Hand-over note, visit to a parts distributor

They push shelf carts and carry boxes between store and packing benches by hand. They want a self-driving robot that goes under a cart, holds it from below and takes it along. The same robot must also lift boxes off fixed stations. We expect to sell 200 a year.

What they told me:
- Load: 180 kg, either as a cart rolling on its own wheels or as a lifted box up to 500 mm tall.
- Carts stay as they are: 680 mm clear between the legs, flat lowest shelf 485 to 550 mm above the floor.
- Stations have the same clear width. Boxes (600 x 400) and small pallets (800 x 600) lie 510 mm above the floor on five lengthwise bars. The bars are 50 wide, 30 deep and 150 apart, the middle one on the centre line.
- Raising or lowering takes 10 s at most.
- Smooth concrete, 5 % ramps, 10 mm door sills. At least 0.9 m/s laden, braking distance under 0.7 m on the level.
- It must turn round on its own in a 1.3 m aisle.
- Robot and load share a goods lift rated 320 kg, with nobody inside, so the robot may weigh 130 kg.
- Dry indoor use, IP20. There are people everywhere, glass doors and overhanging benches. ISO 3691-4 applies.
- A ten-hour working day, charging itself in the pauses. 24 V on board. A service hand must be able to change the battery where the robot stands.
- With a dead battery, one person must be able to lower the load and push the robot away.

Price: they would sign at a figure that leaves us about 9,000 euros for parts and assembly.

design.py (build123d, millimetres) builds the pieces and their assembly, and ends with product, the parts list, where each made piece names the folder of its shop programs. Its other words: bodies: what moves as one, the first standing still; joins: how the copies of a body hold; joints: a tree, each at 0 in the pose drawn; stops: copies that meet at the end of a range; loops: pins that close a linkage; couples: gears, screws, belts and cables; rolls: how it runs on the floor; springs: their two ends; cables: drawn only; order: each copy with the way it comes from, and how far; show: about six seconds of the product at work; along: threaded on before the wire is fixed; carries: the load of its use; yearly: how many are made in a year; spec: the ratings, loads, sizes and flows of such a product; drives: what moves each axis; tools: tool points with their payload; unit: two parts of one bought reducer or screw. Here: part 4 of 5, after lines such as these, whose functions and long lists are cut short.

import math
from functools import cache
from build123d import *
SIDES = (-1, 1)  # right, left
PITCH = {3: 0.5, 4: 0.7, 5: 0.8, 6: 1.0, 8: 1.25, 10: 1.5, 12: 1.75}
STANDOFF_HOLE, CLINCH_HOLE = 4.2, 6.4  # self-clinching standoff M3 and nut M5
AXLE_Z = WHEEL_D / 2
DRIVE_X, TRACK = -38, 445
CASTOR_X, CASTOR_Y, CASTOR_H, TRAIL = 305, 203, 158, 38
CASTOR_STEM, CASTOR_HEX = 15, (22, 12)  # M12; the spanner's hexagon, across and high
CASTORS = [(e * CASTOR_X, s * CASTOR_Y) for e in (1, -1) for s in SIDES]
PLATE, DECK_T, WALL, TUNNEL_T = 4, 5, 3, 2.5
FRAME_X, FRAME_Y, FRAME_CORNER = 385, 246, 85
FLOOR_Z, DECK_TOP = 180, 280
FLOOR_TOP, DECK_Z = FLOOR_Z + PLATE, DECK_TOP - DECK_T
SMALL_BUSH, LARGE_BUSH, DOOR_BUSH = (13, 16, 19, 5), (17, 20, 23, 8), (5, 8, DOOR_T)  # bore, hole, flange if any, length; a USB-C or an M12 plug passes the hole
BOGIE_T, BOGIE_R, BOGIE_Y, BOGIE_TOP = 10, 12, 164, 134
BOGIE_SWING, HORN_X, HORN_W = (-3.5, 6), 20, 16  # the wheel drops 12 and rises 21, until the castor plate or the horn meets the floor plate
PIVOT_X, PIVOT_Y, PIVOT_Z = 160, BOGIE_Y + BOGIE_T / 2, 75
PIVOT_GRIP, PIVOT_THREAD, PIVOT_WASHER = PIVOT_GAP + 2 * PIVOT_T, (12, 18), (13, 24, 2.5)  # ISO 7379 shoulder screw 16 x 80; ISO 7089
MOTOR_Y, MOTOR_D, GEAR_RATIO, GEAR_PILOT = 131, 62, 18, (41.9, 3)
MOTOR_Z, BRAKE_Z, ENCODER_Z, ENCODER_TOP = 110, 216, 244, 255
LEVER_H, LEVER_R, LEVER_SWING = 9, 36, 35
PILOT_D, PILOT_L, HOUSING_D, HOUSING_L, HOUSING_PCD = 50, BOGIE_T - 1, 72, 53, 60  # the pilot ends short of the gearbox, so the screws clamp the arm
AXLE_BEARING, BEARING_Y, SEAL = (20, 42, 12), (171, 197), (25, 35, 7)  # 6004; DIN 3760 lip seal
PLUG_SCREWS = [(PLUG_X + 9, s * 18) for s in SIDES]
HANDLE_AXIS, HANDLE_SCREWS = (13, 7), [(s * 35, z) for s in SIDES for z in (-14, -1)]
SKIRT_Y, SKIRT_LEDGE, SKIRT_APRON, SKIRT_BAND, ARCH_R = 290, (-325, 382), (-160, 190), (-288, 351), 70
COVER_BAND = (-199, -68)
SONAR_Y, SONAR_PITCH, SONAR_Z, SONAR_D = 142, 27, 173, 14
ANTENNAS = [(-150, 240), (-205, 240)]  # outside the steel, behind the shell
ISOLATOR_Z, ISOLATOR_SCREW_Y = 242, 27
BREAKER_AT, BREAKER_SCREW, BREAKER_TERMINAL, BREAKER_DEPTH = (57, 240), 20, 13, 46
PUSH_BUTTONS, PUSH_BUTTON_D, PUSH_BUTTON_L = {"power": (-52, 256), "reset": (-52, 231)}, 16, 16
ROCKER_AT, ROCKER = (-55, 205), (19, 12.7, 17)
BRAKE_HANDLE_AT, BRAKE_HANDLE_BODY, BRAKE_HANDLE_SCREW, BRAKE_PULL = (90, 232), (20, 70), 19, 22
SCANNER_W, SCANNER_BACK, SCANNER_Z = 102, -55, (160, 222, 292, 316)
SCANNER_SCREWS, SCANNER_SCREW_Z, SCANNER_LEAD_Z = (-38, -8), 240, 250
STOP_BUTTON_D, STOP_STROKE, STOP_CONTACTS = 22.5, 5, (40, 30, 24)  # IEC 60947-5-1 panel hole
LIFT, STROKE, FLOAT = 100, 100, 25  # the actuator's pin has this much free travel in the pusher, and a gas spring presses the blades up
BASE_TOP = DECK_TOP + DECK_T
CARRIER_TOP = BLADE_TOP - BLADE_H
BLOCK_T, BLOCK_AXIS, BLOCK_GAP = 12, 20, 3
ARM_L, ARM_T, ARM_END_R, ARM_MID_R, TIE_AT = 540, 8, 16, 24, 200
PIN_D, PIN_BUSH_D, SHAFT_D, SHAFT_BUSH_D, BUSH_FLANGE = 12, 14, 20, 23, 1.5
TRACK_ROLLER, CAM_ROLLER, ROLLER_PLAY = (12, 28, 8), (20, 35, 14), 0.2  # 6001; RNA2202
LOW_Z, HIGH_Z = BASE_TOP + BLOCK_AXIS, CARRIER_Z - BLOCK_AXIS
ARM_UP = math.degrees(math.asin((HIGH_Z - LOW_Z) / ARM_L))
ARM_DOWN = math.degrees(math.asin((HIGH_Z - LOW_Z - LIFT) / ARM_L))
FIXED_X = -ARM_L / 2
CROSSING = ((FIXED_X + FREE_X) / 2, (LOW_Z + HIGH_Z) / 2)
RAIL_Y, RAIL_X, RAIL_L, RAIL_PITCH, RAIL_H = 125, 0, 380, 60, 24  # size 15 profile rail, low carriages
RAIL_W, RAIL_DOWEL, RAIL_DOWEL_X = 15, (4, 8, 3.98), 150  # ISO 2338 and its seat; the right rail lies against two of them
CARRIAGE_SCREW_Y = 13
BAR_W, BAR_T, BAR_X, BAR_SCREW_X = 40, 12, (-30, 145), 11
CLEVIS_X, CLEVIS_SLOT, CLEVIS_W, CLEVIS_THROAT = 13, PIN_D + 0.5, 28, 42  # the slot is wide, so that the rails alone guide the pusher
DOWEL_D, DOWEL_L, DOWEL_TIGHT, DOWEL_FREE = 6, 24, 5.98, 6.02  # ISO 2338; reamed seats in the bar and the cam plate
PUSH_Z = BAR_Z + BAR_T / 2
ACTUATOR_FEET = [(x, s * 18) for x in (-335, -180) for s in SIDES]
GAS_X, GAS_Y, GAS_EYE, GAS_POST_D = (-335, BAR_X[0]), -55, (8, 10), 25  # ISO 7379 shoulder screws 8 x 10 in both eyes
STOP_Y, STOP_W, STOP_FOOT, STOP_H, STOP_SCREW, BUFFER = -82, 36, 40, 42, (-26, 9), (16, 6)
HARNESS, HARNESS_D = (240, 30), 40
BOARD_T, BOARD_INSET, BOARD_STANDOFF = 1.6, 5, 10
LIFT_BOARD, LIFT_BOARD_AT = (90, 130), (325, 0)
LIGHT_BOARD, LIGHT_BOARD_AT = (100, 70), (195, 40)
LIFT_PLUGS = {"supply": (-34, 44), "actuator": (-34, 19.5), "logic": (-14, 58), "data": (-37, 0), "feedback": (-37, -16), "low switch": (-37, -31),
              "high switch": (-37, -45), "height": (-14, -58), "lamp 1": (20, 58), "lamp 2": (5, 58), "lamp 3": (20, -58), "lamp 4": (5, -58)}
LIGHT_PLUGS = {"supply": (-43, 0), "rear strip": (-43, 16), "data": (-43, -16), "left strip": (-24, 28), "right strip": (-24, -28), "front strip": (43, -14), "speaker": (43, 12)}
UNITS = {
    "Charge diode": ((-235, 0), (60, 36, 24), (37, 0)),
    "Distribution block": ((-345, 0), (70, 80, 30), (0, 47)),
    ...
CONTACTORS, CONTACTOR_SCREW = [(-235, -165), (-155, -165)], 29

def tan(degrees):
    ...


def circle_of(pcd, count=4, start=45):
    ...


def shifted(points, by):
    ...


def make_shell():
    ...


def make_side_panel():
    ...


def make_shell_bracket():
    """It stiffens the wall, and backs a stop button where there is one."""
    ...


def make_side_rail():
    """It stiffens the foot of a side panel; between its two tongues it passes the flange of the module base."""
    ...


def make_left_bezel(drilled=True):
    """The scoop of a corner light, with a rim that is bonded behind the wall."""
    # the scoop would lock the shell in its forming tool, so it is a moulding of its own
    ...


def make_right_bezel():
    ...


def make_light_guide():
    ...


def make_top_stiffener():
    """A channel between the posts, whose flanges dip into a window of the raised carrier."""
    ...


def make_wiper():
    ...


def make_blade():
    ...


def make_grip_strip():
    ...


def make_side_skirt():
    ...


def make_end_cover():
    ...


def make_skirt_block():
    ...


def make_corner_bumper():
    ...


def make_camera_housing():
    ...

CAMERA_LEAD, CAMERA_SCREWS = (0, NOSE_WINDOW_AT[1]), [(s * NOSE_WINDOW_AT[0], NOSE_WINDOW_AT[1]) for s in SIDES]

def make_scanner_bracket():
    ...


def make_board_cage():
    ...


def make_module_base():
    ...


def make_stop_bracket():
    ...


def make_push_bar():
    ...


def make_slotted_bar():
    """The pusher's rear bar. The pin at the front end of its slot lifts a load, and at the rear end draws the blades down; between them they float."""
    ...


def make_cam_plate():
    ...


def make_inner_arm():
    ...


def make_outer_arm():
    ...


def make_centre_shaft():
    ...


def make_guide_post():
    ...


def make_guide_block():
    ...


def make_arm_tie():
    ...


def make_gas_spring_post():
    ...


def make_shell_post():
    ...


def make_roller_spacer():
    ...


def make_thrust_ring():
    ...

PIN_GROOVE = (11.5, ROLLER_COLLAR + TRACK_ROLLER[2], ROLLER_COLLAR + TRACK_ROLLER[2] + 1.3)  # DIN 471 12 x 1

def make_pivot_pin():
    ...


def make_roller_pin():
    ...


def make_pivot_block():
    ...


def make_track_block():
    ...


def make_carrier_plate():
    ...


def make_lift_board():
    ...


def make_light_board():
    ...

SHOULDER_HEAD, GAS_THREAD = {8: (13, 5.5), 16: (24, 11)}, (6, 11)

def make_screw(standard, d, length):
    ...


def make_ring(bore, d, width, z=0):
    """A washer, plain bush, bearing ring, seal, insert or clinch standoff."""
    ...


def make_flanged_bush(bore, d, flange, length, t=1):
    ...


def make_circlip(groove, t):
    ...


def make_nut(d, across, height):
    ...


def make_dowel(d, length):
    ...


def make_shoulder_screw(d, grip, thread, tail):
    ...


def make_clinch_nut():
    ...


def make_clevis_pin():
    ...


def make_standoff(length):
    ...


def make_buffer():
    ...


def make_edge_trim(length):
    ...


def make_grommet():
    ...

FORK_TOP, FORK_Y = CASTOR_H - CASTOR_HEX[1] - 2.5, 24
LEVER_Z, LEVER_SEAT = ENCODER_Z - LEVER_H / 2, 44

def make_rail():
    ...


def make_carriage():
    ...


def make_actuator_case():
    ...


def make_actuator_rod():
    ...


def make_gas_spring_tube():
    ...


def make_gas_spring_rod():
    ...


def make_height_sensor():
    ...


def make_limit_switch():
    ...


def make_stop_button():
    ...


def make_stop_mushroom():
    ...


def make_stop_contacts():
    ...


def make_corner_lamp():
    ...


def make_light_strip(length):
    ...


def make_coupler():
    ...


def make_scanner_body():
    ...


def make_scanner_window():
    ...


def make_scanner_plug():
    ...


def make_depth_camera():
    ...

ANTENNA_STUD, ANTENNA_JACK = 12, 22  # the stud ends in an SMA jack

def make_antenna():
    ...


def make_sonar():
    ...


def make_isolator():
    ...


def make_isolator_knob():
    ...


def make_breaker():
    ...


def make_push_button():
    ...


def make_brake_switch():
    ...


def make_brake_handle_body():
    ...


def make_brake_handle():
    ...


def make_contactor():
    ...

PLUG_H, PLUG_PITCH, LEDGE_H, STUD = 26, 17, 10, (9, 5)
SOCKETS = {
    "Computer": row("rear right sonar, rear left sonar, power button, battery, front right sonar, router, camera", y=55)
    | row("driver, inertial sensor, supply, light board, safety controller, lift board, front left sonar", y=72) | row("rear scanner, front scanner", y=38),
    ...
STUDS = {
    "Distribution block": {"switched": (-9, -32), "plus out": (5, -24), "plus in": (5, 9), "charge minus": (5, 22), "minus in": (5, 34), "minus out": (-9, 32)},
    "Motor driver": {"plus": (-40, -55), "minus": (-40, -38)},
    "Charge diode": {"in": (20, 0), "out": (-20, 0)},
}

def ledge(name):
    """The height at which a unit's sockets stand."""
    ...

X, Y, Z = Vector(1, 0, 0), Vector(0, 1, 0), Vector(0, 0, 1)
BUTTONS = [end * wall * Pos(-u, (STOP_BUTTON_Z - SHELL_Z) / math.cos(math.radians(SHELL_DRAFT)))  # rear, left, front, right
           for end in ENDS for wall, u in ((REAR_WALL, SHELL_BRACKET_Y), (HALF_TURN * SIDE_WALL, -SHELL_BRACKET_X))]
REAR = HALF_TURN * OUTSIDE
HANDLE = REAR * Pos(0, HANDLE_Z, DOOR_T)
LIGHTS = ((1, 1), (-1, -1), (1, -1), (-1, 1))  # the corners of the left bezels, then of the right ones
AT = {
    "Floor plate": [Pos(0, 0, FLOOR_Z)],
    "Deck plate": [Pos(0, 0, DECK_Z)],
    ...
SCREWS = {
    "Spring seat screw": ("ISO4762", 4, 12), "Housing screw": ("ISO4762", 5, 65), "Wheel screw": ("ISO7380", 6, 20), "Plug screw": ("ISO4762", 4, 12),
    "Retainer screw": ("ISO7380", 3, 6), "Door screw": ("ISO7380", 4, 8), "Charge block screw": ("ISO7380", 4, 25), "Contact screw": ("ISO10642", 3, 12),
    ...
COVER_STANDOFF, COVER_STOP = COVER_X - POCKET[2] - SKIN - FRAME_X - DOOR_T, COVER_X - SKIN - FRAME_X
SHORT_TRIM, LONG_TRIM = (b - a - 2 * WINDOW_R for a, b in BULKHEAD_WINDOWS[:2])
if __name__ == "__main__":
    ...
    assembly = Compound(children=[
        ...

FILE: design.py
        *[place * make_contactor() for place in AT["Contactor"]],  # Contactor
        *[place * make_screw(*SCREWS["Unit screw"]) for place in AT["Unit screw"]],  # Unit screw
        *[place * make_isolator() for place in AT["Isolator"]],  # Isolator
        *[place * make_isolator_knob() for place in AT["Isolator knob"]],  # Isolator knob
        *[place * make_screw(*SCREWS["Isolator screw"]) for place in AT["Isolator screw"]],  # Isolator screw
        *[place * make_breaker() for place in AT["Breaker"]],  # Breaker
        *[place * make_screw(*SCREWS["Breaker screw"]) for place in AT["Breaker screw"]],  # Breaker screw
        *[place * make_push_button() for place in AT["Push button"]],  # Push button
        *[place * make_nut(PUSH_BUTTON_D, 19, 3) for place in AT["Button nut"]],  # Button nut
        *[place * make_brake_switch() for place in AT["Brake switch"]],  # Brake switch
        *[place * make_brake_handle_body() for place in AT["Brake handle body"]],  # Brake handle body
        *[place * make_brake_handle() for place in AT["Brake handle"]],  # Brake handle
        *[place * make_screw(*SCREWS["Brake handle screw"]) for place in AT["Brake handle screw"]],  # Brake handle screw
        *[place * make_antenna() for place in AT["Antenna"]],  # Antenna
        *[place * make_nut(8, 13, 4) for place in AT["Antenna nut"]],  # Antenna nut
        *[place * make_ring(3, STANDOFF_HOLE, BOARD_STANDOFF) for place in AT["Board standoff"]],  # Board standoff
        *[place * make_light_board() for place in AT["Light board"]],  # Light board
        *[place * make_lift_board() for place in AT["Lift board"]],  # Lift board
        *[place * make_screw(*SCREWS["Board screw"]) for place in AT["Board screw"]],  # Board screw
        *[place * make_board_cage() for place in AT["Board cage"]],  # Board cage
        *[place * make_screw(*SCREWS["Cage screw"]) for place in AT["Cage screw"]],  # Cage screw
        *[place * make_scanner_bracket() for place in AT["Scanner bracket"]],  # Scanner bracket
        *[place * make_screw(*SCREWS["Scanner bracket screw"]) for place in AT["Scanner bracket screw"]],  # Scanner bracket screw
        *[place * make_flanged_bush(*SMALL_BUSH) for place in AT["Small cable bush"]],  # Small cable bush
        *[place * make_flanged_bush(*LARGE_BUSH) for place in AT["Large cable bush"]],  # Large cable bush
        *[place * make_ring(*DOOR_BUSH) for place in AT["Door bush"]],  # Door bush
        *[place * make_edge_trim(LONG_TRIM) for place in AT["Long edge trim"]],  # Long edge trim
        *[place * make_edge_trim(SHORT_TRIM) for place in AT["Short edge trim"]],  # Short edge trim
        *[place * make_scanner_body() for place in AT["Scanner body"]],  # Scanner body
        *[place * make_scanner_window() for place in AT["Scanner window"]],  # Scanner window
        *[place * make_scanner_plug() for place in AT["Scanner plug"]],  # Scanner plug
        *[place * make_screw(*SCREWS["Scanner screw"]) for place in AT["Scanner screw"]],  # Scanner screw
        *[place * make_depth_camera() for place in AT["Depth camera"]],  # Depth camera
        *[place * make_screw(*SCREWS["Camera screw"]) for place in AT["Camera screw"]],  # Camera screw
        *[place * make_camera_housing() for place in AT["Camera housing"]],  # Camera housing
        *[place * make_ring(4, 5, 8, -8) for place in AT["Housing insert"]],  # Housing insert
        *[place * make_screw(*SCREWS["Camera housing screw"]) for place in AT["Camera housing screw"]],  # Camera housing screw
        *[place * make_sonar() for place in AT["Sonar"]],  # Sonar
        *[place * make_screw(*SCREWS["Sonar screw"]) for place in AT["Sonar screw"]],  # Sonar screw
        *[place * make_side_skirt() for place in AT["Side skirt"]],  # Side skirt
        *[place * make_skirt_block() for place in AT["Skirt block"]],  # Skirt block
        *[place * make_screw(*SCREWS["Skirt screw"]) for place in AT["Skirt screw"]],  # Skirt screw
        *[place * make_screw(*SCREWS["Stay screw"]) for place in AT["Stay screw"]],  # Stay screw
        *[place * make_light_strip(SKIRT_BAND[1] - SKIRT_BAND[0] - 20) for place in AT["Side light strip"]],  # Side light strip
        *[place * make_end_cover() for place in AT["End cover"]],  # End cover
        *[place * make_standoff(COVER_STANDOFF) for place in AT["Cover standoff"]],  # Cover standoff
        *[place * make_standoff(COVER_STOP) for place in AT["Cover stop"]],  # Cover stop
        *[place * make_screw(*SCREWS["Cover screw"]) for place in AT["Cover screw"]],  # Cover screw
        *[place * make_light_strip(COVER_BAND[1] - COVER_BAND[0] - 20) for place in AT["End light strip"]],  # End light strip
        *[place * make_corner_bumper() for place in AT["Corner bumper"]],  # Corner bumper
        *[place * make_screw(*SCREWS["Bumper screw"]) for place in AT["Bumper screw"]],  # Bumper screw
        *[place * make_module_base() for place in AT["Module base"]],  # Module base
        *[place * make_screw(*SCREWS["Module bolt"]) for place in AT["Module bolt"]],  # Module bolt
        *[place * make_grommet() for place in AT["Grommet"]],  # Grommet
        *[place * make_coupler() for place in AT["Coupler"]],  # Coupler
        *[place * make_dowel(*RAIL_DOWEL[:2]) for place in AT["Rail dowel"]],  # Rail dowel
        *[place * make_rail() for place in AT["Rail"]],  # Rail
        *[place * make_screw(*SCREWS["Rail screw"]) for place in AT["Rail screw"]],  # Rail screw
        *[place * make_carriage() for place in AT["Carriage"]],  # Carriage
        *[place * make_slotted_bar() for place in AT["Slotted bar"]],  # Slotted bar
        *[place * make_push_bar() for place in AT["Push bar"]],  # Push bar
        *[place * make_screw(*SCREWS["Target screw"]) for place in AT["Target screw"]],  # Target screw
        *[place * make_height_sensor() for place in AT["Height sensor"]],  # Height sensor
        *[place * make_screw(*SCREWS["Height sensor screw"]) for place in AT["Height sensor screw"]],  # Height sensor screw
        *[place * make_screw(*SCREWS["Carriage screw"]) for place in AT["Carriage screw"]],  # Carriage screw
        *[place * make_cam_plate() for place in AT["Cam plate"]],  # Cam plate
        *[place * make_screw(*SCREWS["Cam screw"]) for place in AT["Cam screw"]],  # Cam screw
        *[place * make_dowel(DOWEL_D, DOWEL_L) for place in AT["Cam dowel"]],  # Cam dowel
        *[place * make_actuator_case() for place in AT["Actuator case"]],  # Actuator case
        *[place * make_actuator_rod() for place in AT["Actuator rod"]],  # Actuator rod
        *[place * make_screw(*SCREWS["Actuator screw"]) for place in AT["Actuator screw"]],  # Actuator screw
        *[place * make_clevis_pin() for place in AT["Clevis pin"]],  # Clevis pin
        *[place * make_gas_spring_post() for place in AT["Gas spring post"]],  # Gas spring post
        *[place * make_screw(*SCREWS["Gas spring post screw"]) for place in AT["Gas spring post screw"]],  # Gas spring post screw
        *[place * make_gas_spring_tube() for place in AT["Gas spring tube"]],  # Gas spring tube
        *[place * make_gas_spring_rod() for place in AT["Gas spring rod"]],  # Gas spring rod
        *[place * make_shoulder_screw(*GAS_EYE, *GAS_THREAD) for place in AT["Gas spring pin"]],  # Gas spring pin
        *[place * make_stop_bracket() for place in AT["Stop bracket"]],  # Stop bracket
        *[place * make_screw(*SCREWS["Stop bracket screw"]) for place in AT["Stop bracket screw"]],  # Stop bracket screw
        *[place * make_buffer() for place in AT["Buffer"]],  # Buffer
        *[place * make_limit_switch() for place in AT["Limit switch"]],  # Limit switch
        *[place * make_screw(*SCREWS["Limit switch screw"]) for place in AT["Limit switch screw"]],  # Limit switch screw
        *[place * make_centre_shaft() for place in AT["Centre shaft"]],  # Centre shaft
        *[place * make_roller_spacer() for place in AT["Roller spacer"]],  # Roller spacer
        *[place * make_ring(CAM_ROLLER[0] + 0.03, *CAM_ROLLER[1:]) for place in AT["Cam roller"]],  # Cam roller
        *[place * make_thrust_ring() for place in AT["Thrust ring"]],  # Thrust ring
        *[place * make_inner_arm() for place in AT["Inner arm"]],  # Inner arm
        *[place * make_flanged_bush(SHAFT_D + 0.06, SHAFT_BUSH_D, 30, ARM_T + BUSH_FLANGE, BUSH_FLANGE) for place in AT["Arm bush"]],  # Arm bush
        *[place * make_arm_tie() for place in AT["Arm tie"]],  # Arm tie
        *[place * make_screw(*SCREWS["Tie screw"]) for place in AT["Tie screw"]],  # Tie screw
        *[place * make_outer_arm() for place in AT["Outer arm"]],  # Outer arm
        *[place * make_ring(8.4, 24, 2) for place in AT["Shaft washer"]],  # Shaft washer
        *[place * make_screw(*SCREWS["Shaft screw"]) for place in AT["Shaft screw"]],  # Shaft screw
        *[place * make_pivot_pin() for place in AT["Pivot pin"]],  # Pivot pin
        *[place * make_flanged_bush(PIN_D, PIN_BUSH_D, 20, BLOCK_T) for place in AT["Pivot bush"]],  # Pivot bush
        *[place * make_roller_pin() for place in AT["Roller pin"]],  # Roller pin
        *[place * make_ring(*TRACK_ROLLER) for place in AT["Track roller"]],  # Track roller
        *[place * make_circlip(PIN_GROOVE[0], 1) for place in AT["Pin circlip"]],  # Pin circlip
        *[place * make_pivot_block() for place in AT["Pivot block"]],  # Pivot block
        *[place * make_track_block() for place in AT["Track block"]],  # Track block
        *[place * make_screw(*SCREWS["Base block screw"]) for place in AT["Base block screw"]],  # Base block screw
        *[place * make_screw(*SCREWS["Carrier block screw"]) for place in AT["Carrier block screw"]],  # Carrier block screw
        *[place * make_carrier_plate() for place in AT["Carrier plate"]],  # Carrier plate
        *[place * make_guide_block() for place in AT["Guide block"]],  # Guide block
        *[place * make_screw(*SCREWS["Guide block screw"]) for place in AT["Guide block screw"]],  # Guide block screw
        *[place * make_guide_post() for place in AT["Guide post"]],  # Guide post
        *[place * make_screw(*SCREWS["Guide post screw"]) for place in AT["Guide post screw"]],  # Guide post screw
        *[place * make_blade() for place in AT["Blade"]],  # Blade
        *[place * make_grip_strip() for place in AT["Grip strip"]],  # Grip strip
        *[place * make_screw(*SCREWS["Blade screw"]) for place in AT["Blade screw"]],  # Blade screw
        *[place * make_shell_post() for place in AT["Shell post"]],  # Shell post
        *[place * make_screw(*SCREWS["Post screw"]) for place in AT["Post screw"]],  # Post screw
        *[place * make_shell() for place in AT["Shell"]],  # Shell
        *[place * make_screw(*SCREWS["Shell screw"]) for place in AT["Shell screw"]],  # Shell screw
        *[place * make_side_panel() for place in AT["Side panel"]],  # Side panel
        *[place * make_shell_bracket() for place in AT["Shell bracket"]],  # Shell bracket
        *[place * make_side_rail() for place in AT["Side rail"]],  # Side rail
        *[place * make_clinch_nut() for place in AT["Rim nut"]],  # Rim nut
        *[place * make_screw(*SCREWS["Rim screw"]) for place in AT["Rim screw"]],  # Rim screw
        *[place * make_top_stiffener() for place in AT["Top stiffener"]],  # Top stiffener
        *[place * make_wiper() for place in AT["Wiper"]],  # Wiper
        *[place * make_left_bezel() for place in AT["Left bezel"]],  # Left bezel
        *[place * make_right_bezel() for place in AT["Right bezel"]],  # Right bezel
        *[place * make_light_guide() for place in AT["Light guide"]],  # Light guide
        *[place * make_corner_lamp() for place in AT["Corner lamp"]],  # Corner lamp
        *[place * make_stop_button() for place in AT["Stop button"]],  # Stop button
        *[place * make_stop_mushroom() for place in AT["Stop mushroom"]],  # Stop mushroom
        *[place * make_stop_contacts() for place in AT["Stop contacts"]],  # Stop contacts
    ])


# ---------------------------------------------------------------- pieces

STEEL, STRONG_STEEL, FRAME_PAINT, ZINC, WHITE = "mild steel S235", "structural steel S355", "#26282b paint", "zinc steel", "#f2f3f4 plastic"
ALLOY, SHEET_ALLOY, BLACK = "aluminium 6061-T6", "aluminium 5052-H32", "#17181a plastic"
MADE = {
    **dict.fromkeys(("Floor plate", "Deck plate", "Front plate", "Rear plate", "Module base"), (STRONG_STEEL, FRAME_PAINT)),
    **dict.fromkeys(("Side wall", "Bulkhead", "Battery tunnel", "Deck boss", "Castor boss", "Pivot bracket", "Skirt stay", "Scanner bracket"), (STEEL, FRAME_PAINT)),
    **dict.fromkeys(("Right bogie arm", "Left bogie arm", "Castor plate", "Bogie boss", "Wheel ring", "Battery box", "Battery door",
                     "Battery retainer", "Front door", "Stop bracket", "Push bar", "Slotted bar", "Gas spring post", "Arm tie", "Roller spacer", "Pivot block"), (STEEL, ZINC)),
    **dict.fromkeys(("Inner arm", "Outer arm"), (STRONG_STEEL, ZINC)),
    **dict.fromkeys(("Cam plate", "Track block", "Wheel axle", "Pivot pin", "Roller pin"), ("alloy steel 42CrMo4", "blackened steel")),
    **dict.fromkeys(("Bearing housing", "Inner spacer", "Outer spacer", "Spring seat", "Carrier plate", "Shell post"), (ALLOY, "aluminium")),
    **dict.fromkeys(("Board cage", "Top stiffener", "Shell bracket", "Side rail"), (SHEET_ALLOY, "aluminium")),
    **dict.fromkeys(("Shell", "Side skirt", "End cover", "Skirt block", "Left bezel", "Right bezel", "Camera housing"), ("ABS", WHITE)),
    **dict.fromkeys(("Corner bumper", "Charge block", "Thrust ring", "Guide block"), ("acetal (POM)", BLACK)),
    **dict.fromkeys(("Light board", "Lift board"), ("FR4", "green plastic")),
    **dict.fromkeys(("Centre shaft", "Guide post"), ("hardened shaft steel", "steel")),
    "Bogie spring": ("spring steel", "blackened steel"),
    "Side panel": (SHEET_ALLOY, "#141b4d paint"),
    "Light guide": ("acrylic", "#6f7cf0 plastic"),
    "Blade": ("ABS", BLACK),
    "Grip strip": ("rubber NBR", "black rubber"),
    "Wiper": ("felt", "black felt"),
    "Battery pad": ("foam", "black foam"),
    "Charge contact": ("copper", "nickel"),
}


def thread(d, start, end, male=False, pitch=None):
    return {"male": male, "d": d, "pitch": pitch or PITCH[d], "from": list(start), "to": list(end)}


def bought(name, finish, material, grams, threads=()):
    return {"bought": name, "finish": finish, "material": material, "grams": grams, **({"threads": list(threads)} if threads else {})}


GEARMOTOR = "brushless motor 24 V 250 W 3000 rpm with right-angle planetary gearbox 18:1, spring brake with cable release, and two-channel safety encoder"
CASTOR, WHEEL = f"swivel castor 125 x 32, 150 kg, stem M12 x {CASTOR_STEM}", "polyurethane drive wheel 125 x 32, 150 kg"
SCANNER_UNIT, ISOLATOR = "safety laser scanner 270 degrees 24 V 8 W, with Ethernet for its range data", "battery isolator switch 48 V 100 A"
STOP_SWITCH, CHEST_HANDLE = "latching emergency stop switch 22 mm", "folding chest handle 120"
ACTUATOR, RAIL = "linear actuator 24 V 3500 N, stroke 125, self-locking, Hall feedback, hand crank socket", "profile rail size 15 x 380 with two carriages"
GAS_SPRING = "gas spring 8/19, 650 N, stroke 120, 315 between eyes"
BRAKE_HANDLE = "twist-lock pull handle, travel 22, with two Bowden cables and a position switch 24 V 1 A"
BOUGHT = {
    **{name: {"bought": f"{standard} M{d}x{length}"} for name, (standard, d, length) in SCREWS.items()},
    **{name: {"bought": "{} M{}x{}".format(*SCREWS[name]), "finish": "stainless steel"} for name in ("Cover screw", "Skirt screw", "Shell screw")},
    "Antenna nut": {"bought": "ISO4035 M8"},
    "Brake switch": {"bought": "SWITCH rocker", "finish": "#c0281e plastic"},
    "Bogie nut": {"bought": "ISO4032 M12"},
    "Bogie washer": {"bought": "ISO7089 M12"},
    "Cam dowel": {"bought": f"ISO2338 {DOWEL_D}x{DOWEL_L}"},
    "Rail dowel": {"bought": "ISO2338 {}x{}".format(*RAIL_DOWEL)},
    "Board standoff": {"bought": f"STANDOFF M3x{BOARD_STANDOFF}"},
    "Housing insert": {"bought": "INSERT M4x8"},
    "Rim nut": {"bought": "CLINCH M5"},
    "Axle bearing outer ring": {"bought": "BEARING 6004"},
    "Axle bearing inner ring": {"bought": "BEARING 6004"},
    "Track roller": {"bought": "BEARING 6001"},
    "Buffer": {"bought": f"FOOT {BUFFER[0]}x{BUFFER[1]}"},
    "Axle seal": bought("DIN 3760 shaft seal 25 x 35 x 7", "black rubber", "rubber NBR", 6),
    "Axle circlip": bought("DIN 471 circlip 20 x 1.2", "blackened steel", "spring steel", 1.3) | {"flexible": True},
    "Housing circlip": bought("DIN 472 circlip 42 x 1.75", "blackened steel", "spring steel", 5.4) | {"flexible": True},
    "Pin circlip": bought("DIN 471 circlip 12 x 1", "blackened steel", "spring steel", 0.5) | {"flexible": True},
    "Axle key": bought("DIN 6885 A parallel key 5 x 5 x 25", "steel", "steel C45", 5),
    "Bogie bush": bought("flanged dry bush 16 x 18 x 17", "bronze", "bronze", 8),
    "Pivot bush": bought("flanged dry bush 12 x 14 x 12", "bronze", "bronze", 5),
    "Arm bush": bought("flanged dry polymer bush 20 x 23 x 9.5", "dark grey plastic", "PA6-GF30", 2),
    "Shaft washer": bought("ISO 7093 large washer M8", ZINC, "steel", 6),
    "Cam roller": bought("sealed needle track roller RNA2202, 20 x 35 x 14", "steel", "bearing steel 100Cr6", 70),
    "Bogie pin": bought("ISO 7379 shoulder screw 16 x 80, M12", "blackened steel", "steel", 175,
                        [thread(PIVOT_THREAD[0], (0, 0, -PIVOT_GRIP), (0, 0, -PIVOT_GRIP - PIVOT_THREAD[1]), True)]),
    "Clevis pin": bought("grooved clevis pin 12 x 34", ZINC, "steel", 36),
    **{name: bought(f"hex standoff M4 x {length}, male-female", ZINC, "steel", length // 3, [thread(4, (0, 0, 0), (0, 0, -6), True), thread(4, (0, 0, length), (0, 0, length - 9))])
       for name, length in (("Cover standoff", COVER_STANDOFF), ("Cover stop", COVER_STOP))},
    "Handle plate": bought(CHEST_HANDLE, ZINC, "steel", 90),
    "Battery handle": bought(CHEST_HANDLE, ZINC, "steel", 135),
    "Long edge trim": bought(f"clip-on edge trim for 3 mm sheet, {LONG_TRIM} long", "black rubber", "rubber EPDM", 10),
    "Short edge trim": bought(f"clip-on edge trim for 3 mm sheet, {SHORT_TRIM} long", "black rubber", "rubber EPDM", 3),
    "Grommet": bought("rubber grommet 40 x 34", "black rubber", "rubber", 5),
    "Small cable bush": bought("split barbed nylon cable bush 16 x 13", BLACK, "PA6", 0.5),
    "Large cable bush": bought("split barbed nylon cable bush 20 x 17", BLACK, "PA6", 0.9),
    "Door bush": bought("barbed nylon cable bush 8 x 5", BLACK, "PA6", 0.1),
    "Gearbox case": bought(GEARMOTOR, "aluminium", "aluminium", 1400, [thread(5, (x, y, BOGIE_Y), (x, y, BOGIE_Y - 14)) for x, y in circle_of(HOUSING_PCD)]),
    "Gearbox output": bought(GEARMOTOR, "steel", "steel", 140),
    "Motor stator": bought(GEARMOTOR, "black paint", "steel", 1100),
    "Motor rotor": bought(GEARMOTOR, "steel", "steel", 550),
    "Motor brake": bought(GEARMOTOR, ZINC, "steel", 400),
    "Motor encoder": bought(GEARMOTOR, BLACK, "PA6", 30),
    "Brake lever": bought(GEARMOTOR, ZINC, "steel", 70),
    "Cable holder": bought(GEARMOTOR, ZINC, "steel", 20),
    "Brake handle body": bought(BRAKE_HANDLE, ZINC, "steel", 130),
    "Brake handle": bought(BRAKE_HANDLE, "#c0281e plastic", "steel", 45),
    "Drive wheel": bought(WHEEL, "black paint", "aluminium", 330),
    "Drive tyre": bought(WHEEL, "#1f5fc8 rubber", "TPU", 140),
    "Castor head": bought(CASTOR, ZINC, "steel", 180, [thread(12, (0, 0, CASTOR_H), (0, 0, CASTOR_H + CASTOR_STEM), True)]),
    "Castor fork": bought(CASTOR, "#8b8e98 plastic", "PA6-GF30", 300),
    "Castor cap": bought(CASTOR, "#dcd84a plastic", "PA6", 1),
    "Castor hub": bought(CASTOR, "#3c3d44 plastic", "PA6", 190),
    "Castor rim": bought(CASTOR, "#a9aebb plastic", "PA6", 90),
    "Castor tyre": bought(CASTOR, "#48494d rubber", "TPU", 90),
    "Battery": bought("lithium NMC battery 24 V 40 Ah with protection board, thermistor and socket", "#2a4f9b plastic", "ABS", 7000),
    "Battery plug": bought("floating drawer plug 50 A, two poles and data pins", "#2468c8 plastic", "PC", 70,
                           [thread(4, (x, y, FLOOR_Z), (x, y, FLOOR_Z - 10)) for x, y in PLUG_SCREWS]),
    "Charge diode": bought("ideal-diode module 40 V 40 A with 30 A fuse", "aluminium", "aluminium", 90),
    "Breaker": bought("panel-mount DC circuit breaker 32 V 50 A", BLACK, "PA6", 70, [thread(4, (0, e * BREAKER_SCREW, 0), (0, e * BREAKER_SCREW, -6)) for e in SIDES]),
    "Push button": bought("piezo push button 16 mm, 24 V 0.2 A", "aluminium", "aluminium", 10, [thread(PUSH_BUTTON_D, (0, 0, 0), (0, 0, -PUSH_BUTTON_L), True, 1)]),
    "Button nut": bought("panel nut M16 x 1", "nickel", "brass", 3, [thread(PUSH_BUTTON_D, (0, 0, 0), (0, 0, 3), False, 1)]),
    "Antenna": bought("stud-mount WLAN antenna 2.4 and 5 GHz", BLACK, "ABS", 25, [thread(8, (0, 0, 0), (0, 0, -ANTENNA_STUD), True)]),
    "Coupler": bought("keyed four-pole connector pair 24 V 3 A on a self-adhesive foot", BLACK, "PA6", 5),
    "Distribution block": bought("distribution block with two buses and six blade fuses 32 V 100 A", BLACK, "PA6", 180),
    "Contactor": bought("DC contactor 50 A, coil 24 V, mirror contact", BLACK, "PA6", 190),
    "Converter": bought("DC-DC converter 24 V to 24 V 150 W", "aluminium", "aluminium", 480),
    "Motor driver": bought("dual brushless motor driver 24 V 2 x 30 A with brake outputs, logic supply and precharge", "black paint", "aluminium", 450),
    "Inertial sensor": bought("inertial sensor, USB 5 V", "#d9731a paint", "aluminium", 25),
    "Computer": bought("rugged embedded computer 24 V 35 W, four Ethernet ports", "aluminium", "aluminium", 1500),
    "Safety controller": bought("modular safety controller with speed monitor 24 V 5 W", "#f2c800 plastic", "PC", 500),
    "Router": bought("wireless router 24 V 5 W", "light grey plastic", "ABS", 200),
    "Speaker": bought("speaker 8 ohm 3 W", BLACK, "ABS", 70),
    "Isolator": bought(ISOLATOR, BLACK, "PA6", 130),
    "Isolator knob": bought(ISOLATOR, "#c0281e plastic", "PA6", 20),
    "Scanner body": bought(SCANNER_UNIT, "#f2c800 paint", "aluminium", 900,
                           [thread(5, (x, s * SCANNER_W / 2, SCANNER_SCREW_Z), (x, s * (SCANNER_W / 2 - 9), SCANNER_SCREW_Z)) for s in SIDES for x in SCANNER_SCREWS]),
    "Scanner window": bought(SCANNER_UNIT, BLACK, "PC", 150),
    "Scanner plug": bought(SCANNER_UNIT, BLACK, "PA6", 150),
    "Depth camera": bought("stereo depth camera, baseline 95, USB-C 5 V 3 W", "black paint", "aluminium", 120, [thread(4, (x, 0, 0), (x, 0, 7)) for x, _ in CAMERA_SCREWS]),
    "Sonar": bought("twin ultrasonic range sensor, USB-C 5 V", BLACK, "ABS", 30),
    "Side light strip": bought("RGB LED strip 24 V 6 W, self-adhesive", WHITE, "silicone", 15),
    "End light strip": bought("RGB LED strip 24 V 1.2 W, self-adhesive", WHITE, "silicone", 3),
    "Corner lamp": bought("dotless blue LED strip 24 V 1.2 W, 5 wide, self-adhesive", WHITE, "silicone", 3),
    "Rail": bought(RAIL, "steel", "steel", 430),
    "Carriage": bought(RAIL, "steel", "steel", 100, [thread(4, (0, s * CARRIAGE_SCREW_Y, RAIL_H), (0, s * CARRIAGE_SCREW_Y, RAIL_H - 7)) for s in SIDES]),
    "Actuator case": bought(ACTUATOR, "#55585e paint", "aluminium", 2900, [thread(8, (x, y, BASE_TOP), (x, y, BASE_TOP + 14)) for x, y in ACTUATOR_FEET]),
    "Actuator rod": bought(ACTUATOR, "stainless steel", "stainless steel 304", 600),
    "Gas spring tube": bought(GAS_SPRING, "black paint", "steel", 170),
    "Gas spring rod": bought(GAS_SPRING, "chrome", "steel", 80),
    "Gas spring pin": bought("ISO 7379 shoulder screw 8 x 10, M6", "blackened steel", "steel", 11,
                             [thread(GAS_THREAD[0], (0, 0, -GAS_EYE[1]), (0, 0, -GAS_EYE[1] - GAS_THREAD[1]), True)]),
    "Height sensor": bought("inductive linear position sensor 24 V, range 103, output 0 to 10 V", BLACK, "PBT-GF30", 80),
    "Limit switch": bought("inductive limit switch 24 V, 4 mm range", "#e07818 plastic", "PBT-GF30", 20),
    "Stop button": bought(STOP_SWITCH, "#f2c800 plastic", "PA6", 14, [thread(22, (0, 0, 0), (0, 0, -16), True, 1.5)]),
    "Stop mushroom": bought(STOP_SWITCH, "#c0281e plastic", "PA6", 18),
    "Stop contacts": bought("stop button contact block, two break contacts 24 V 3 A", "#f2c800 plastic", "PA6", 35, [thread(22, (0, 0, 0), (0, 0, -15), False, 1.5)]),
}


def copy(name, index=0):
    return f"{name}-{index + 1}"


def copies(*names, share=(0, 1)):
    """All copies of the pieces, or one of several equal shares of them."""
    k, shares = share
    return [copy(name, i) for name in names for i in range(len(AT[name])) if i * shares // len(AT[name]) == k]


def first(*names):
    return copies(*names, share=(0, 2))


def second(*names):
    return copies(*names, share=(1, 2))


def pairs(a, b, how):
    """Joins each copy of a to the copy of b in the same share."""
    return [[name, copy(b, i * len(AT[b]) // len(AT[a])), how] for i, name in enumerate(copies(a))]


# ---------------------------------------------------------------- bodies, joins and joints

HANDS = ("right", "left")
CASTOR_NAMES = [f"{end} {hand}" for end in ("front", "rear") for hand in HANDS]
DROP = ARM_UP - ARM_DOWN

BODIES = {"frame": ["Floor plate-1"]}
JOINTS = [
    # the scissor sets the carrier's height and keeps it level; the two guide posts hold it sideways
    {"name": "lift", "type": "slide", "on": "frame", "moves": "carrier", "at": [0, 0, CARRIER_TOP], "axis": [0, 0, 1], "range": [-LIFT, 0]},
    {"name": "pusher", "type": "slide", "on": "frame", "moves": "pusher", "at": [BAR_X[0], 0, PUSH_Z], "axis": [1, 0, 0], "range": [-STROKE, 0]},
    # the actuator's rod moves by the sum of pusher and float: a load keeps its pin at the front of the slot, and the gas spring takes it toward the rear
    {"name": "float", "type": "slide", "on": "pusher", "moves": "actuator rod", "at": [CLEVIS_X, 0, PUSH_Z], "axis": [1, 0, 0], "range": [-FLOAT, 0], "holds_by": "load"},
    {"name": "inner arms", "type": "hinge", "on": "frame", "moves": "inner arms", "at": [FIXED_X, 0, LOW_Z], "axis": [0, 1, 0], "range": [0, DROP]},
    {"name": "outer arms", "type": "hinge", "on": "inner arms", "moves": "outer arms", "at": [CROSSING[0], 0, CROSSING[1]], "axis": [0, 1, 0], "range": [-2 * DROP, 0]},
    {"name": "isolator", "type": "hinge", "on": "frame", "moves": "isolator", "at": [-FRAME_X, 0, ISOLATOR_Z], "axis": [1, 0, 0], "range": [-90, 0],
     "holds_by": ["Isolator knob-1", "Isolator-1"]},
    {"name": "battery handle", "type": "hinge", "on": "frame", "moves": "battery handle", "at": list((HANDLE * Pos(0, *HANDLE_AXIS)).position), "axis": [0, 1, 0], "slack": True},
    {"name": "brake handle", "type": "slide", "on": "frame", "moves": "brake handle", "at": list((REAR * Pos(*BRAKE_HANDLE_AT)).position), "axis": [-1, 0, 0],
     "range": [0, BRAKE_PULL], "holds_by": ["Brake handle-1", "Brake handle body-1"]},
]

for k, (s, hand) in enumerate(zip(SIDES, HANDS)):
    BODIES[f"{hand} bogie"] = [copy(f"{hand.title()} bogie arm"), copy("Spring seat", 2 * k), copy("Spring seat screw", 2 * k), copy("Castor head", k), *copies(
        "Castor plate", "Bogie boss", "Bogie bush", "Bearing housing", "Axle bearing outer ring", "Outer spacer", "Housing circlip", "Axle seal", "Housing screw",
        "Gearbox case", "Motor stator", "Motor brake", "Cable holder", "Motor encoder", share=(k, 2))]
    BODIES[f"{hand} wheel"] = copies("Wheel axle", "Axle bearing inner ring", "Inner spacer", "Axle circlip", "Axle key", "Gearbox output", "Drive wheel", "Drive tyre",
                                     "Wheel ring", "Wheel screw", share=(k, 2))
    BODIES[f"{hand} brake lever"] = [copy("Brake lever", k)]
    BODIES[f"{hand} rotor"] = [copy("Motor rotor", k)]
    JOINTS += [
        # the chassis stands on the two rockers and the rear castors; the floor, under drive wheel and front castor, sets each rocker's swing
        {"name": f"{hand} bogie", "type": "hinge", "on": "frame", "moves": f"{hand} bogie", "at": [PIVOT_X, s * PIVOT_Y, PIVOT_Z], "axis": [0, 1, 0],
         "range": list(BOGIE_SWING), "holds_by": "load"},
        {"name": f"{hand} wheel", "type": "hinge", "on": f"{hand} bogie", "moves": f"{hand} wheel", "at": [DRIVE_X, s * BEARING_Y[1], AXLE_Z], "axis": [0, 1, 0]},
        {"name": f"{hand} rotor", "type": "hinge", "on": f"{hand} bogie", "moves": f"{hand} rotor", "at": [DRIVE_X, s * MOTOR_Y, MOTOR_Z], "axis": [0, 0, 1]},
        {"name": f"{hand} brake lever", "type": "hinge", "on": f"{hand} bogie", "moves": f"{hand} brake lever", "at": [DRIVE_X, s * MOTOR_Y, LEVER_Z], "axis": [0, 0, -s],
         "range": [0, LEVER_SWING]},
    ]
for k, ((x, y), name) in enumerate(zip(CASTORS, CASTOR_NAMES)):
    BODIES[f"{name} fork"] = copies("Castor fork", "Castor cap", share=(k, 4))
    BODIES[f"{name} castor wheel"] = copies("Castor hub", "Castor rim", "Castor tyre", share=(k, 4))
    JOINTS += [
        {"name": f"{name} swivel", "type": "hinge", "on": f"{HANDS[k]} bogie" if x > 0 else "frame", "moves": f"{name} fork", "at": [x, y, FORK_TOP], "axis": [0, 0, 1]},
        {"name": f"{name} castor wheel", "type": "hinge", "on": f"{name} fork", "moves": f"{name} castor wheel", "at": [x - TRAIL, y, AXLE_Z], "axis": [0, 1, 0]},
    ]
for k, button in enumerate(map(Plane, BUTTONS)):
    BODIES[f"stop button {k + 1}"] = [copy("Stop mushroom", k)]
    JOINTS.append({"name": f"stop button {k + 1}", "type": "slide", "on": "frame", "moves": f"stop button {k + 1}", "at": list(button.origin), "axis": list(button.z_dir),
                   "range": [-STOP_STROKE, 0], "holds_by": [copy("Stop mushroom", k), copy("Stop button", k)]})
BODIES |= {
    "isolator": ["Isolator knob-1"],
    "battery handle": ["Battery handle-1"],
    "brake handle": ["Brake handle-1"],
    "actuator rod": ["Actuator rod-1", "Clevis pin-1", "Pin circlip-5"],
    "pusher": [*copies("Slotted bar", "Push bar", "Target screw", "Carriage", "Carriage screw", "Cam plate", "Cam screw", "Cam dowel", "Gas spring rod"), "Gas spring pin-2"],
    # the track and cam rollers are one piece each on their arms; their outer rings roll in the slots
    "inner arms": [*copies("Inner arm", "Arm tie", "Tie screw"), *first("Arm bush", "Pivot pin", "Roller pin", "Track roller"), *copies("Pin circlip")[:2]],
    "outer arms": [*copies("Outer arm", "Centre shaft", "Roller spacer", "Cam roller", "Thrust ring", "Shaft washer", "Shaft screw"),
                   *second("Arm bush", "Pivot pin", "Roller pin", "Track roller"), *copies("Pin circlip")[2:4]],
    "carrier": [*copies("Carrier plate", "Blade", "Grip strip", "Blade screw", "Carrier block screw", "Guide block", "Guide block screw"),
                *second("Pivot block", "Pivot bush", "Track block")],
}

JOINS = [
    # MAG fillet welds; the drawer's are stitched
    *([name, "Floor plate-1", "weld"] for name in copies("Side wall", "Front plate", "Rear plate", "Bulkhead", "Battery tunnel", "Castor boss", "Pivot bracket", "Skirt stay")),
    *([name, "Deck plate-1", "weld"] for name in copies("Side wall", "Front plate", "Rear plate", "Bulkhead", "Deck boss")),
    *([name, "Battery tunnel-1", "weld"] for name in copies("Front plate", "Rear plate")),
    ["Side wall-1", "Front plate-1", "weld"], ["Side wall-2", "Rear plate-1", "weld"],
    *([copy(name, k), arm, "weld"] for name in ("Bogie boss", "Castor plate") for k, arm in enumerate(copies("Right bogie arm", "Left bogie arm"))),
    ["Battery box-1", "Battery door-1", "weld"],
    *pairs("Bogie bush", "Bogie boss", "press"),
    *pairs("Axle bearing outer ring", "Bearing housing", "press"),
    *pairs("Axle bearing inner ring", "Wheel axle", "press"),
    *pairs("Axle seal", "Bearing housing", "press"),
    *pairs("Axle key", "Wheel axle", "press"),
    *pairs("Axle circlip", "Wheel axle", "snap"),
    *pairs("Housing circlip", "Bearing housing", "snap"),
    *pairs("Rail dowel", "Module base", "press"),
    *([name, bar, "press"] for k, bar in enumerate(copies("Slotted bar", "Push bar")) for name in copies("Cam dowel", share=(k, 2))),
    *pairs("Pivot bush", "Pivot block", "press"),
    *pairs("Track roller", "Roller pin", "press"),
    *([copy(pin, k), arm, "press"] for pin in ("Pivot pin", "Roller pin", "Arm bush") for k, arm in enumerate(copies("Inner arm", "Outer arm"))),
    *([copy("Pin circlip", k), pin, "snap"] for k, pin in enumerate(copies("Roller pin", "Clevis pin"))),
    # standoffs and rim nuts are clinched into their plates, and the knurled inserts are set with heat
    *([name, angle, "press"] for name, angle in zip(copies("Rim nut"), copies("Shell bracket") + sorted(2 * copies("Side rail")))),
    *([name, "Floor plate-1", "press"] for name in first("Board standoff")),
    *([name, "Module base-1", "press"] for name in second("Board standoff")),
    *pairs("Housing insert", "Camera housing", "press"),
    *pairs("Grommet", "Module base", "snap"),
    *pairs("Brake switch", "Rear plate", "snap"),
    # the cable bushes hold by barbs, which are not drawn
    *([name, plate, "press"] for name, plate in zip(copies("Small cable bush"), 7 * ["Floor plate-1"] + 4 * ["Front plate-1"] + 3 * ["Rear plate-1"])),
    *([name, plate, "press"] for name, plate in zip(copies("Large cable bush"), copies("Floor plate") + copies("Side wall")[::-1])),
    *pairs("Door bush", "Front door", "press"),
    *([name, bulkhead, "clamp"] for k, bulkhead in enumerate(copies("Bulkhead")[::-1]) for name in copies("Long edge trim", "Short edge trim", share=(k, 2))),
    # buffers, couplers, pads, grip strips, light strips and lamps stick by their own adhesive; the skirt blocks are solvent-bonded
    *pairs("Buffer", "Stop bracket", "glue"),
    *pairs("Coupler", "Module base", "glue"),
    ["Battery pad-1", "Battery retainer-1", "glue"], ["Battery pad-2", "Battery door-1", "glue"],
    *pairs("Skirt block", "Side skirt", "glue"),
    *pairs("Side light strip", "Side skirt", "glue"),
    *pairs("End light strip", "End cover", "glue"),
    *pairs("Grip strip", "Blade", "glue"),
    # elastic polyurethane glue, which lets the shell move against the aluminium; a jig sets brackets and rails from the shell's top
    *([name, "Shell-1", "glue"] for name in copies("Side panel", "Shell bracket", "Top stiffener", "Wiper", "Left bezel", "Right bezel")),
    *pairs("Side rail", "Side panel", "glue"),
    *([copy(name, k), bezel, "glue"] for name in ("Light guide", "Corner lamp") for k, bezel in enumerate(copies("Left bezel", "Right bezel"))),
]


# ---------------------------------------------------------------- order of assembly

def put(names, way=None, travel=60, path=None):
    step = {"put": [names] if isinstance(names, str) else names}
    if path:
        return [step | {"path": [list(move) for move in path]}]
    return [step if way is None else step | {"from": [round(v, 4) + 0.0 for v in way], "travel": travel}]


def place_of(name):
    piece, _, number = name.rpartition("-")
    return AT[piece][int(number) - 1]


def axis_of(name):
    return Plane(place_of(name)).z_dir


def fit(names, travel=60, sense=1):
    """Each copy comes along its own z axis; those that come the same way share a step."""
    ways = {}
    for name in names:
        ways.setdefault(tuple(round(v, 4) + 0.0 for v in sense * axis_of(name)), []).append(name)
    return [step for way, some in ways.items() for step in put(some, way, travel)]


def screw_in(*names):
    return [step for name in names for step in fit([name] if "-" in name else copies(name), SCREWS[name.split("-")[0]][2] + 2)]


def drive_in(names):
    return fit(names, SCREWS[names[0].split("-")[0]][2] + 2)


def group(name, *steps):
    return [{"group": name, "steps": [step for some in steps for step in some]}]


def bogie_steps(k):
    """The bogie is jacked up into its fork against the spring, and pinned."""
    out, hand = SIDES[k] * Y, HANDS[k]
    own = lambda *names: copies(*names, share=(k, 2))
    bearings = list(zip(own("Axle bearing outer ring"), own("Axle bearing inner ring")))
    seats, screws = own("Spring seat"), own("Spring seat screw")
    return group(
        f"{hand} bogie",
        put(copy(f"{hand.title()} bogie arm")), put(own("Bogie boss"), -out, 80), put(own("Castor plate"), Z, 20), fit(own("Bogie bush"), 25),
        put(own("Gearbox case", "Gearbox output", "Motor stator", "Motor rotor", "Motor brake", "Brake lever", "Cable holder", "Motor encoder"), path=[-8 * out, 150 * -X]),
        group(f"{hand} hub", put(own("Bearing housing")), put(list(bearings[1]), -out, 55), put(own("Outer spacer", "Inner spacer"), -out, 40), put(list(bearings[0]), -out, 30),
              put(own("Housing circlip"), -out, 15), put(own("Axle seal"), out, 20), put(own("Wheel axle"), out, 100), put(own("Axle circlip"), -out, 50), put(own("Axle key"), Z, 15)),
        put(f"@{hand} hub", out, 130), drive_in(own("Housing screw")),
        put(own("Drive wheel", "Drive tyre"), out, 40), put(own("Wheel ring"), out, 20), drive_in(own("Wheel screw")),
        fit(seats[:1], 20), drive_in(screws[:1]), put(own("Bogie spring"), Z, 20),
    ) + [*fit(seats[1:], 20), *drive_in(screws[1:]), *put(f"@{hand} bogie", -Z, 260), *put(own("Bogie pin"), out, 100),
         *put(own("Bogie washer"), path=[-19 * out, -100 * Z]), *put(own("Bogie nut"), path=[-16.5 * out, -100 * Z])]


def castor(k):
    return copies("Castor head", "Castor fork", "Castor cap", "Castor hub", "Castor rim", "Castor tyre", share=(k, 4))


def arm_steps(arm, k):
    """An arm with its pins, roller and bush; k counts the right and left inner arms, then the outer ones."""
    pins = [copy(name, k) for name in ("Pivot pin", "Roller pin")]
    return group(arm.lower(), put(arm), fit(pins, 20), fit([copy("Track roller", k)], 25), fit([copy("Pin circlip", k)], 15), fit([copy("Arm bush", k)], 20))


def pivot_block_steps(k):
    return group(f"pivot block {k + 1}", put(copy("Pivot block", k)), fit([copy("Pivot bush", k)], 20))


def scissor_steps(k):
    out = SIDES[k] * Y
    inner, outer = copy("Inner arm", k), copy("Outer arm", k)
    return [
        *put(copy("Thrust ring", k), out, 40),
        *arm_steps(inner, k), *put(f"@{inner.lower()}", path=[27 * out, 200 * Z]),
        *screw_in(copy("Tie screw", k)),
        *arm_steps(outer, k + 2), *put(f"@{outer.lower()}", path=[15 * out, 200 * Z]),
        *put(copy("Shaft washer", k), out, 20), *screw_in(copy("Shaft screw", k)),
        *put(copy("Track block", k), path=[20 * out, 100 * Z]),
        *put(copy("Track block", k + 2), -out, 25),
        *pivot_block_steps(k + 2), *put(f"@pivot block {k + 3}", out, 30),
    ]


def cover_steps(k):
    own = lambda *names: copies(*names, share=(k, 2))
    side, end = SIDES[k] * Y, -SIDES[k] * X
    return [
        *group(f"skirt {k + 1}", put(own("Side skirt")), fit(own("Skirt block"), 20, -1), fit(own("Side light strip"), 20)),
        *put(f"@skirt {k + 1}", path=[2 * side, -18 * Z, 60 * side]), *drive_in(own("Skirt screw")),
        *group(f"end cover {k + 1}", put(own("End cover")), fit(own("End light strip"), 20)),
        *put(f"@end cover {k + 1}", end, 80),
    ]


def cable_bush_steps():
    """Each bush is brought in through the deck's bay, or under the floor, and pressed into its hole."""
    steps = []
    for name in copies("Small cable bush", "Large cable bush"):
        way, (x, y, z) = axis_of(name), place_of(name).position
        inward = (-math.copysign(60, x), -0.2 * y if abs(y) > SONAR_Y else 0, 0)
        steps += put(name, path=[10 * way, inward, (0, 0, 100 if z >= FLOOR_TOP else -150)] if abs(x) > 300 else [100 * way])
    return steps


def light_steps(k):
    bezel, (e, s) = copies("Left bezel", "Right bezel")[k], LIGHTS[k]
    corner = (e * X + s * Y).normalized()
    return [*group(f"corner light {k + 1}", put(bezel), put(copy("Corner lamp", k), corner, 40), put(copy("Light guide", k), corner, 40)),
            *put(f"@corner light {k + 1}", -corner, 40)]


def rim_steps(name, nuts):
    """A bracket or rail gets its nuts, and is bonded to the wall."""
    return [*group(name.lower(), put(name), put([copy("Rim nut", k) for k in nuts], Z, 10)), *put(f"@{name.lower()}", Plane(place_of(name)).y_dir, 30)]


ORDER = [
    *put("Floor plate-1"), *put("Battery tunnel-1", -Z), *put(copies("Castor boss", "Pivot bracket"), -Z), *put(copies("Skirt stay"), -Z),
    *put("Front plate-1", X), *put("Rear plate-1", -X), *put(copies("Bulkhead"), Z, 110), *put("Side wall-1", -Y), *put("Side wall-2", Y),
    *group("deck", put("Deck plate-1"), put(copies("Deck boss"), -Z, 30)), *put("@deck", Z),
    *put(first("Board standoff"), -Z, 30),
    *cable_bush_steps(), *put(copies("Long edge trim", "Short edge trim"), Z, 15),
    *put("Battery plug-1", path=[-10 * Z, -300 * X]), *screw_in("Plug screw"),
    *bogie_steps(0), *bogie_steps(1), *(step for k in range(4) for step in put(castor(k), -Z)),
    *fit(copies("Depth camera")), *put(copies("Camera screw"), path=[-45 * X, 80 * Z]),
    *group("nose", put("Camera housing-1"), fit(copies("Housing insert"), 20)), *put("@nose", X), *put(copies("Camera housing screw"), path=[-45 * X, 80 * Z]),
    *put(copies("Antenna"), X, 30), *put(copies("Antenna nut"), path=[-100 * X, 30 * Y, 80 * Z]),
    *put("Distribution block-1", path=[50 * X, 110 * Z]), *put(copies(*(name for name in UNITS if name != "Distribution block"), "Contactor"), Z, 110), *screw_in("Unit screw"),
    *put(copies("Isolator", "Isolator knob"), -X), *screw_in("Isolator screw"), *put("Breaker-1", path=[55 * X, 80 * Z]), *screw_in("Breaker screw"),
    *put(copies("Push button", "Brake switch"), -X, 25), *put(copies("Button nut"), path=[45 * X, 80 * Z]),
    *put(copies("Brake handle body", "Brake handle"), -X, 80), *screw_in("Brake handle screw"),
    *put("Light board-1", Z, 110), *drive_in(first("Board screw")), *put("Board cage-1", Z, 110), *screw_in("Cage screw"),
    *put("Scanner bracket-1", (X + Y).normalized()), *put("Scanner bracket-2", -(X + Y).normalized()), *screw_in("Scanner bracket screw"),
    *put(first("Scanner body", "Scanner window", "Scanner plug"), (X + Y).normalized(), 100),
    *put(second("Scanner body", "Scanner window", "Scanner plug"), -(X + Y).normalized(), 100), *screw_in("Scanner screw"),
    *fit(copies("Sonar")), *screw_in("Sonar screw"),
    *group("front door", put("Front door-1"), put(copies("Door bush"), X, 10)), *put("@front door", X),
    *put("Charge block-1", X), *screw_in("Charge block screw"), *put(copies("Charge contact"), X, 20), *screw_in("Contact screw"),
    *group("drawer", put("Battery box-1"), put("Battery door-1", -X), put(copies("Handle plate", "Battery handle"), -X, 20), screw_in("Handle screw"),
           put("Battery pad-2", X, 20), put("Battery-1", Z, 130), group("retainer", put("Battery retainer-1"), put("Battery pad-1", -Z)),
           put("@retainer", Z), screw_in("Retainer screw")),
    *put("@drawer", -X, 540), *screw_in("Drawer stop screw", "Door screw"), *fit(copies("Cover standoff", "Cover stop"), 20),
    *group(
        "module",
        put("Module base-1"), put(second("Board standoff"), -Z, 30), put("Grommet-1", Z, 20),
        put(copies("Rail dowel"), Z, 20), put(first("Rail", "Carriage"), Z), drive_in(first("Rail screw")), put(second("Rail", "Carriage"), Z),
        put(copies("Limit switch", "Height sensor", "Stop bracket", "Gas spring post"), Z),
        screw_in("Limit switch screw", "Height sensor screw", "Stop bracket screw", "Gas spring post screw"), fit(copies("Buffer"), 10, -1),
        put("Lift board-1", Z), drive_in(second("Board screw")),
        group("push bar", put("Push bar-1"), screw_in("Target screw")), put("@push bar", Z), put("Slotted bar-1", Z),
        screw_in("Carriage screw"), drive_in(second("Rail screw")),  # the bars set the left rail parallel before it is screwed down
        put(copies("Actuator case", "Actuator rod"), path=[-60 * X, 100 * Z]), screw_in("Actuator screw"), put("Clevis pin-1", Z), put("Pin circlip-5", -Z, 30),
        put(copies("Cam plate"), Z, 130), fit(copies("Cam dowel"), 26), screw_in("Cam screw"),
        put(copies("Gas spring tube", "Gas spring rod"), Z), put(copies("Gas spring pin"), Z, 25),  # a fitting clamp holds the gas spring 10 short until it is pinned
        put("Roller spacer-1", Z), fit(copies("Cam roller"), 30), put("Centre shaft-1", -Y, 380), put("Arm tie-1", Z),
        pivot_block_steps(0), put("@pivot block 1", Z), pivot_block_steps(1), put("@pivot block 2", Z),
        scissor_steps(0), scissor_steps(1), screw_in("Base block screw"),
        put(copies("Shell post", "Coupler"), Z), screw_in("Post screw"),
        group("carrier", put("Carrier plate-1"), put(copies("Blade"), Z), screw_in("Blade screw"), put(copies("Grip strip"), Z, 20),
              put(copies("Guide block"), -Z, 20), screw_in("Guide block screw")),
        put("@carrier", Z), screw_in("Carrier block screw"),
        put(copies("Guide post"), Z, 290), screw_in("Guide post screw"),  # the guide blocks place the posts
    ),
    *put("@module", Z, 100), *screw_in("Module bolt"),
    *group("shell", put("Shell-1"), put(copies("Top stiffener", "Wiper"), -Z, 30), fit(copies("Side panel"), 30, -1), *map(light_steps, range(4)),
           *(rim_steps(name, [k]) for k, name in enumerate(copies("Shell bracket"))), rim_steps("Side rail-1", (6, 7)), rim_steps("Side rail-2", (8, 9)),
           fit(copies("Stop button", "Stop mushroom"), 30),
           fit(copies("Stop contacts"), 30, -1)),
    *put("@shell", Z, 360), *screw_in("Shell screw", "Rim screw"),
    *cover_steps(0), *cover_steps(1), *screw_in("Stay screw", "Cover screw"), *put("Corner bumper-1", X), *put("Corner bumper-2", -X), *screw_in("Bumper screw"),
]


# ---------------------------------------------------------------- cables

RED, DARK, GREY, BLUE, YELLOW = "#b3261e rubber", "black rubber", "#8a8d91 rubber", "#2456a8 rubber", "#d9b310 rubber"
BLOCK, CONVERTER, DRIVER, COMPUTER, SAFETY = "Distribution block", "Converter", "Motor driver", "Computer", "Safety controller"
BEND = 3.3  # bend radius, in cable diameters


def cable(d, finish, *points, bend=None):
    """A cable on the frame, through straight runs with rounded corners."""
    line = [Vector(p) for p in points]
    ways = [(b - a).normalized() for a, b in zip(line, line[1:])]
    marks = [(line[0], ways[0])]
    for p, a, b in zip(line[1:], ways, ways[1:]):
        back = (bend or BEND * d) * tan(a.get_angle(b) / 2)
        marks += [(p - back * a, a), (p + back * b, b)]
    return {"d": d, "finish": finish, "through": [["frame", [round(v, 2) for v in p], [round(v, 3) for v in way]] for p, way in [*marks, (line[-1], ways[-1])]]}


def rise(terminal, z):
    return [terminal, (*terminal[:2], z)]


def drop(z, terminal):
    return rise(terminal, z)[::-1]


def lane(z, via):
    return [(*p, z) for p in via]


def span(d, finish, start, z, via, end):
    """A cable that rises from one terminal to its lane, and drops on the other."""
    return cable(d, finish, *rise(start, z), *lane(z, via), *drop(z, end))


def ahead(terminal, x):
    return [terminal, (x, *terminal[1:])]


def onward(d, finish, start, z, via, end):
    """A cable that begins with some points of its own, runs along its lane and drops on a terminal."""
    return cable(d, finish, *start, *lane(z, via), *drop(z, end))


def on(name, lead):
    """Where a lead leaves its plug or stud on a cased unit."""
    centre, size, _ = UNITS[name]
    at, z = (SOCKETS[name][lead], ledge(name) + PLUG_H) if lead in SOCKETS.get(name, ()) else (STUDS[name][lead], size[2] + STUD[1])
    return *shifted([at], centre)[0], FLOOR_TOP + z


def behind(at, depth, across=0, up=0):
    """A terminal of a control on the rear plate, a depth behind the plate's outer face."""
    return depth - FRAME_X, across - at[0], at[1] + up


def breaker(side, across=0):
    """The breaker's line (-1) or load (1) terminal."""
    return behind(BREAKER_AT, PLATE + BREAKER_DEPTH, across, side * BREAKER_TERMINAL)


def isolator(side):
    return behind((0, ISOLATOR_Z), PLATE + 20, 9 * side)


def push_button(name):
    return behind(PUSH_BUTTONS[name], PUSH_BUTTON_L)


def brake_switch(side):
    return behind(ROCKER_AT, ROCKER[2], 2 * side)


def antenna(k):
    return FRAME_X - ANTENNA_JACK, *ANTENNAS[k]


def stud(k, side, across=0):
    return CONTACTORS[k][0] + 11 * side, CONTACTORS[k][1] + across, FLOOR_TOP + 41


def coil_lead(k, z, via):
    """It leaves the contactor's side."""
    x, y = CONTACTORS[k]
    return onward(3, YELLOW, [(x, y + 22, FLOOR_TOP + 20), *rise((x, y + 42, FLOOR_TOP + 20), z)], z, via, on(SAFETY, f"coil {k + 1}"))


def light_plug(name):
    return *shifted([LIGHT_PLUGS[name]], LIGHT_BOARD_AT)[0], FLOOR_Z + BOARD_STANDOFF + BOARD_T


def lift_plug(name):
    return *shifted([LIFT_PLUGS[name]], LIFT_BOARD_AT)[0], DECK_TOP + BOARD_STANDOFF + BOARD_T


def cage_lead(d, finish, start, z, via, x, name):
    """Down from its lane at x, in at the cage's open end and onto a plug of the light board."""
    y, low = light_plug(name)[1], FLOOR_TOP + 28
    return cable(d, finish, *start, *lane(z, [*via, (x, y)]), (x, y, low), *drop(low, light_plug(name)))


def through_grommet(start, z, via, at, high):
    """From a terminal in the base along its lane, and up through the grommet of the module."""
    x, y = shifted([at], HARNESS)[0]
    return [*rise(start, z), *lane(z, via), (x, y, z), (x, y, high)]
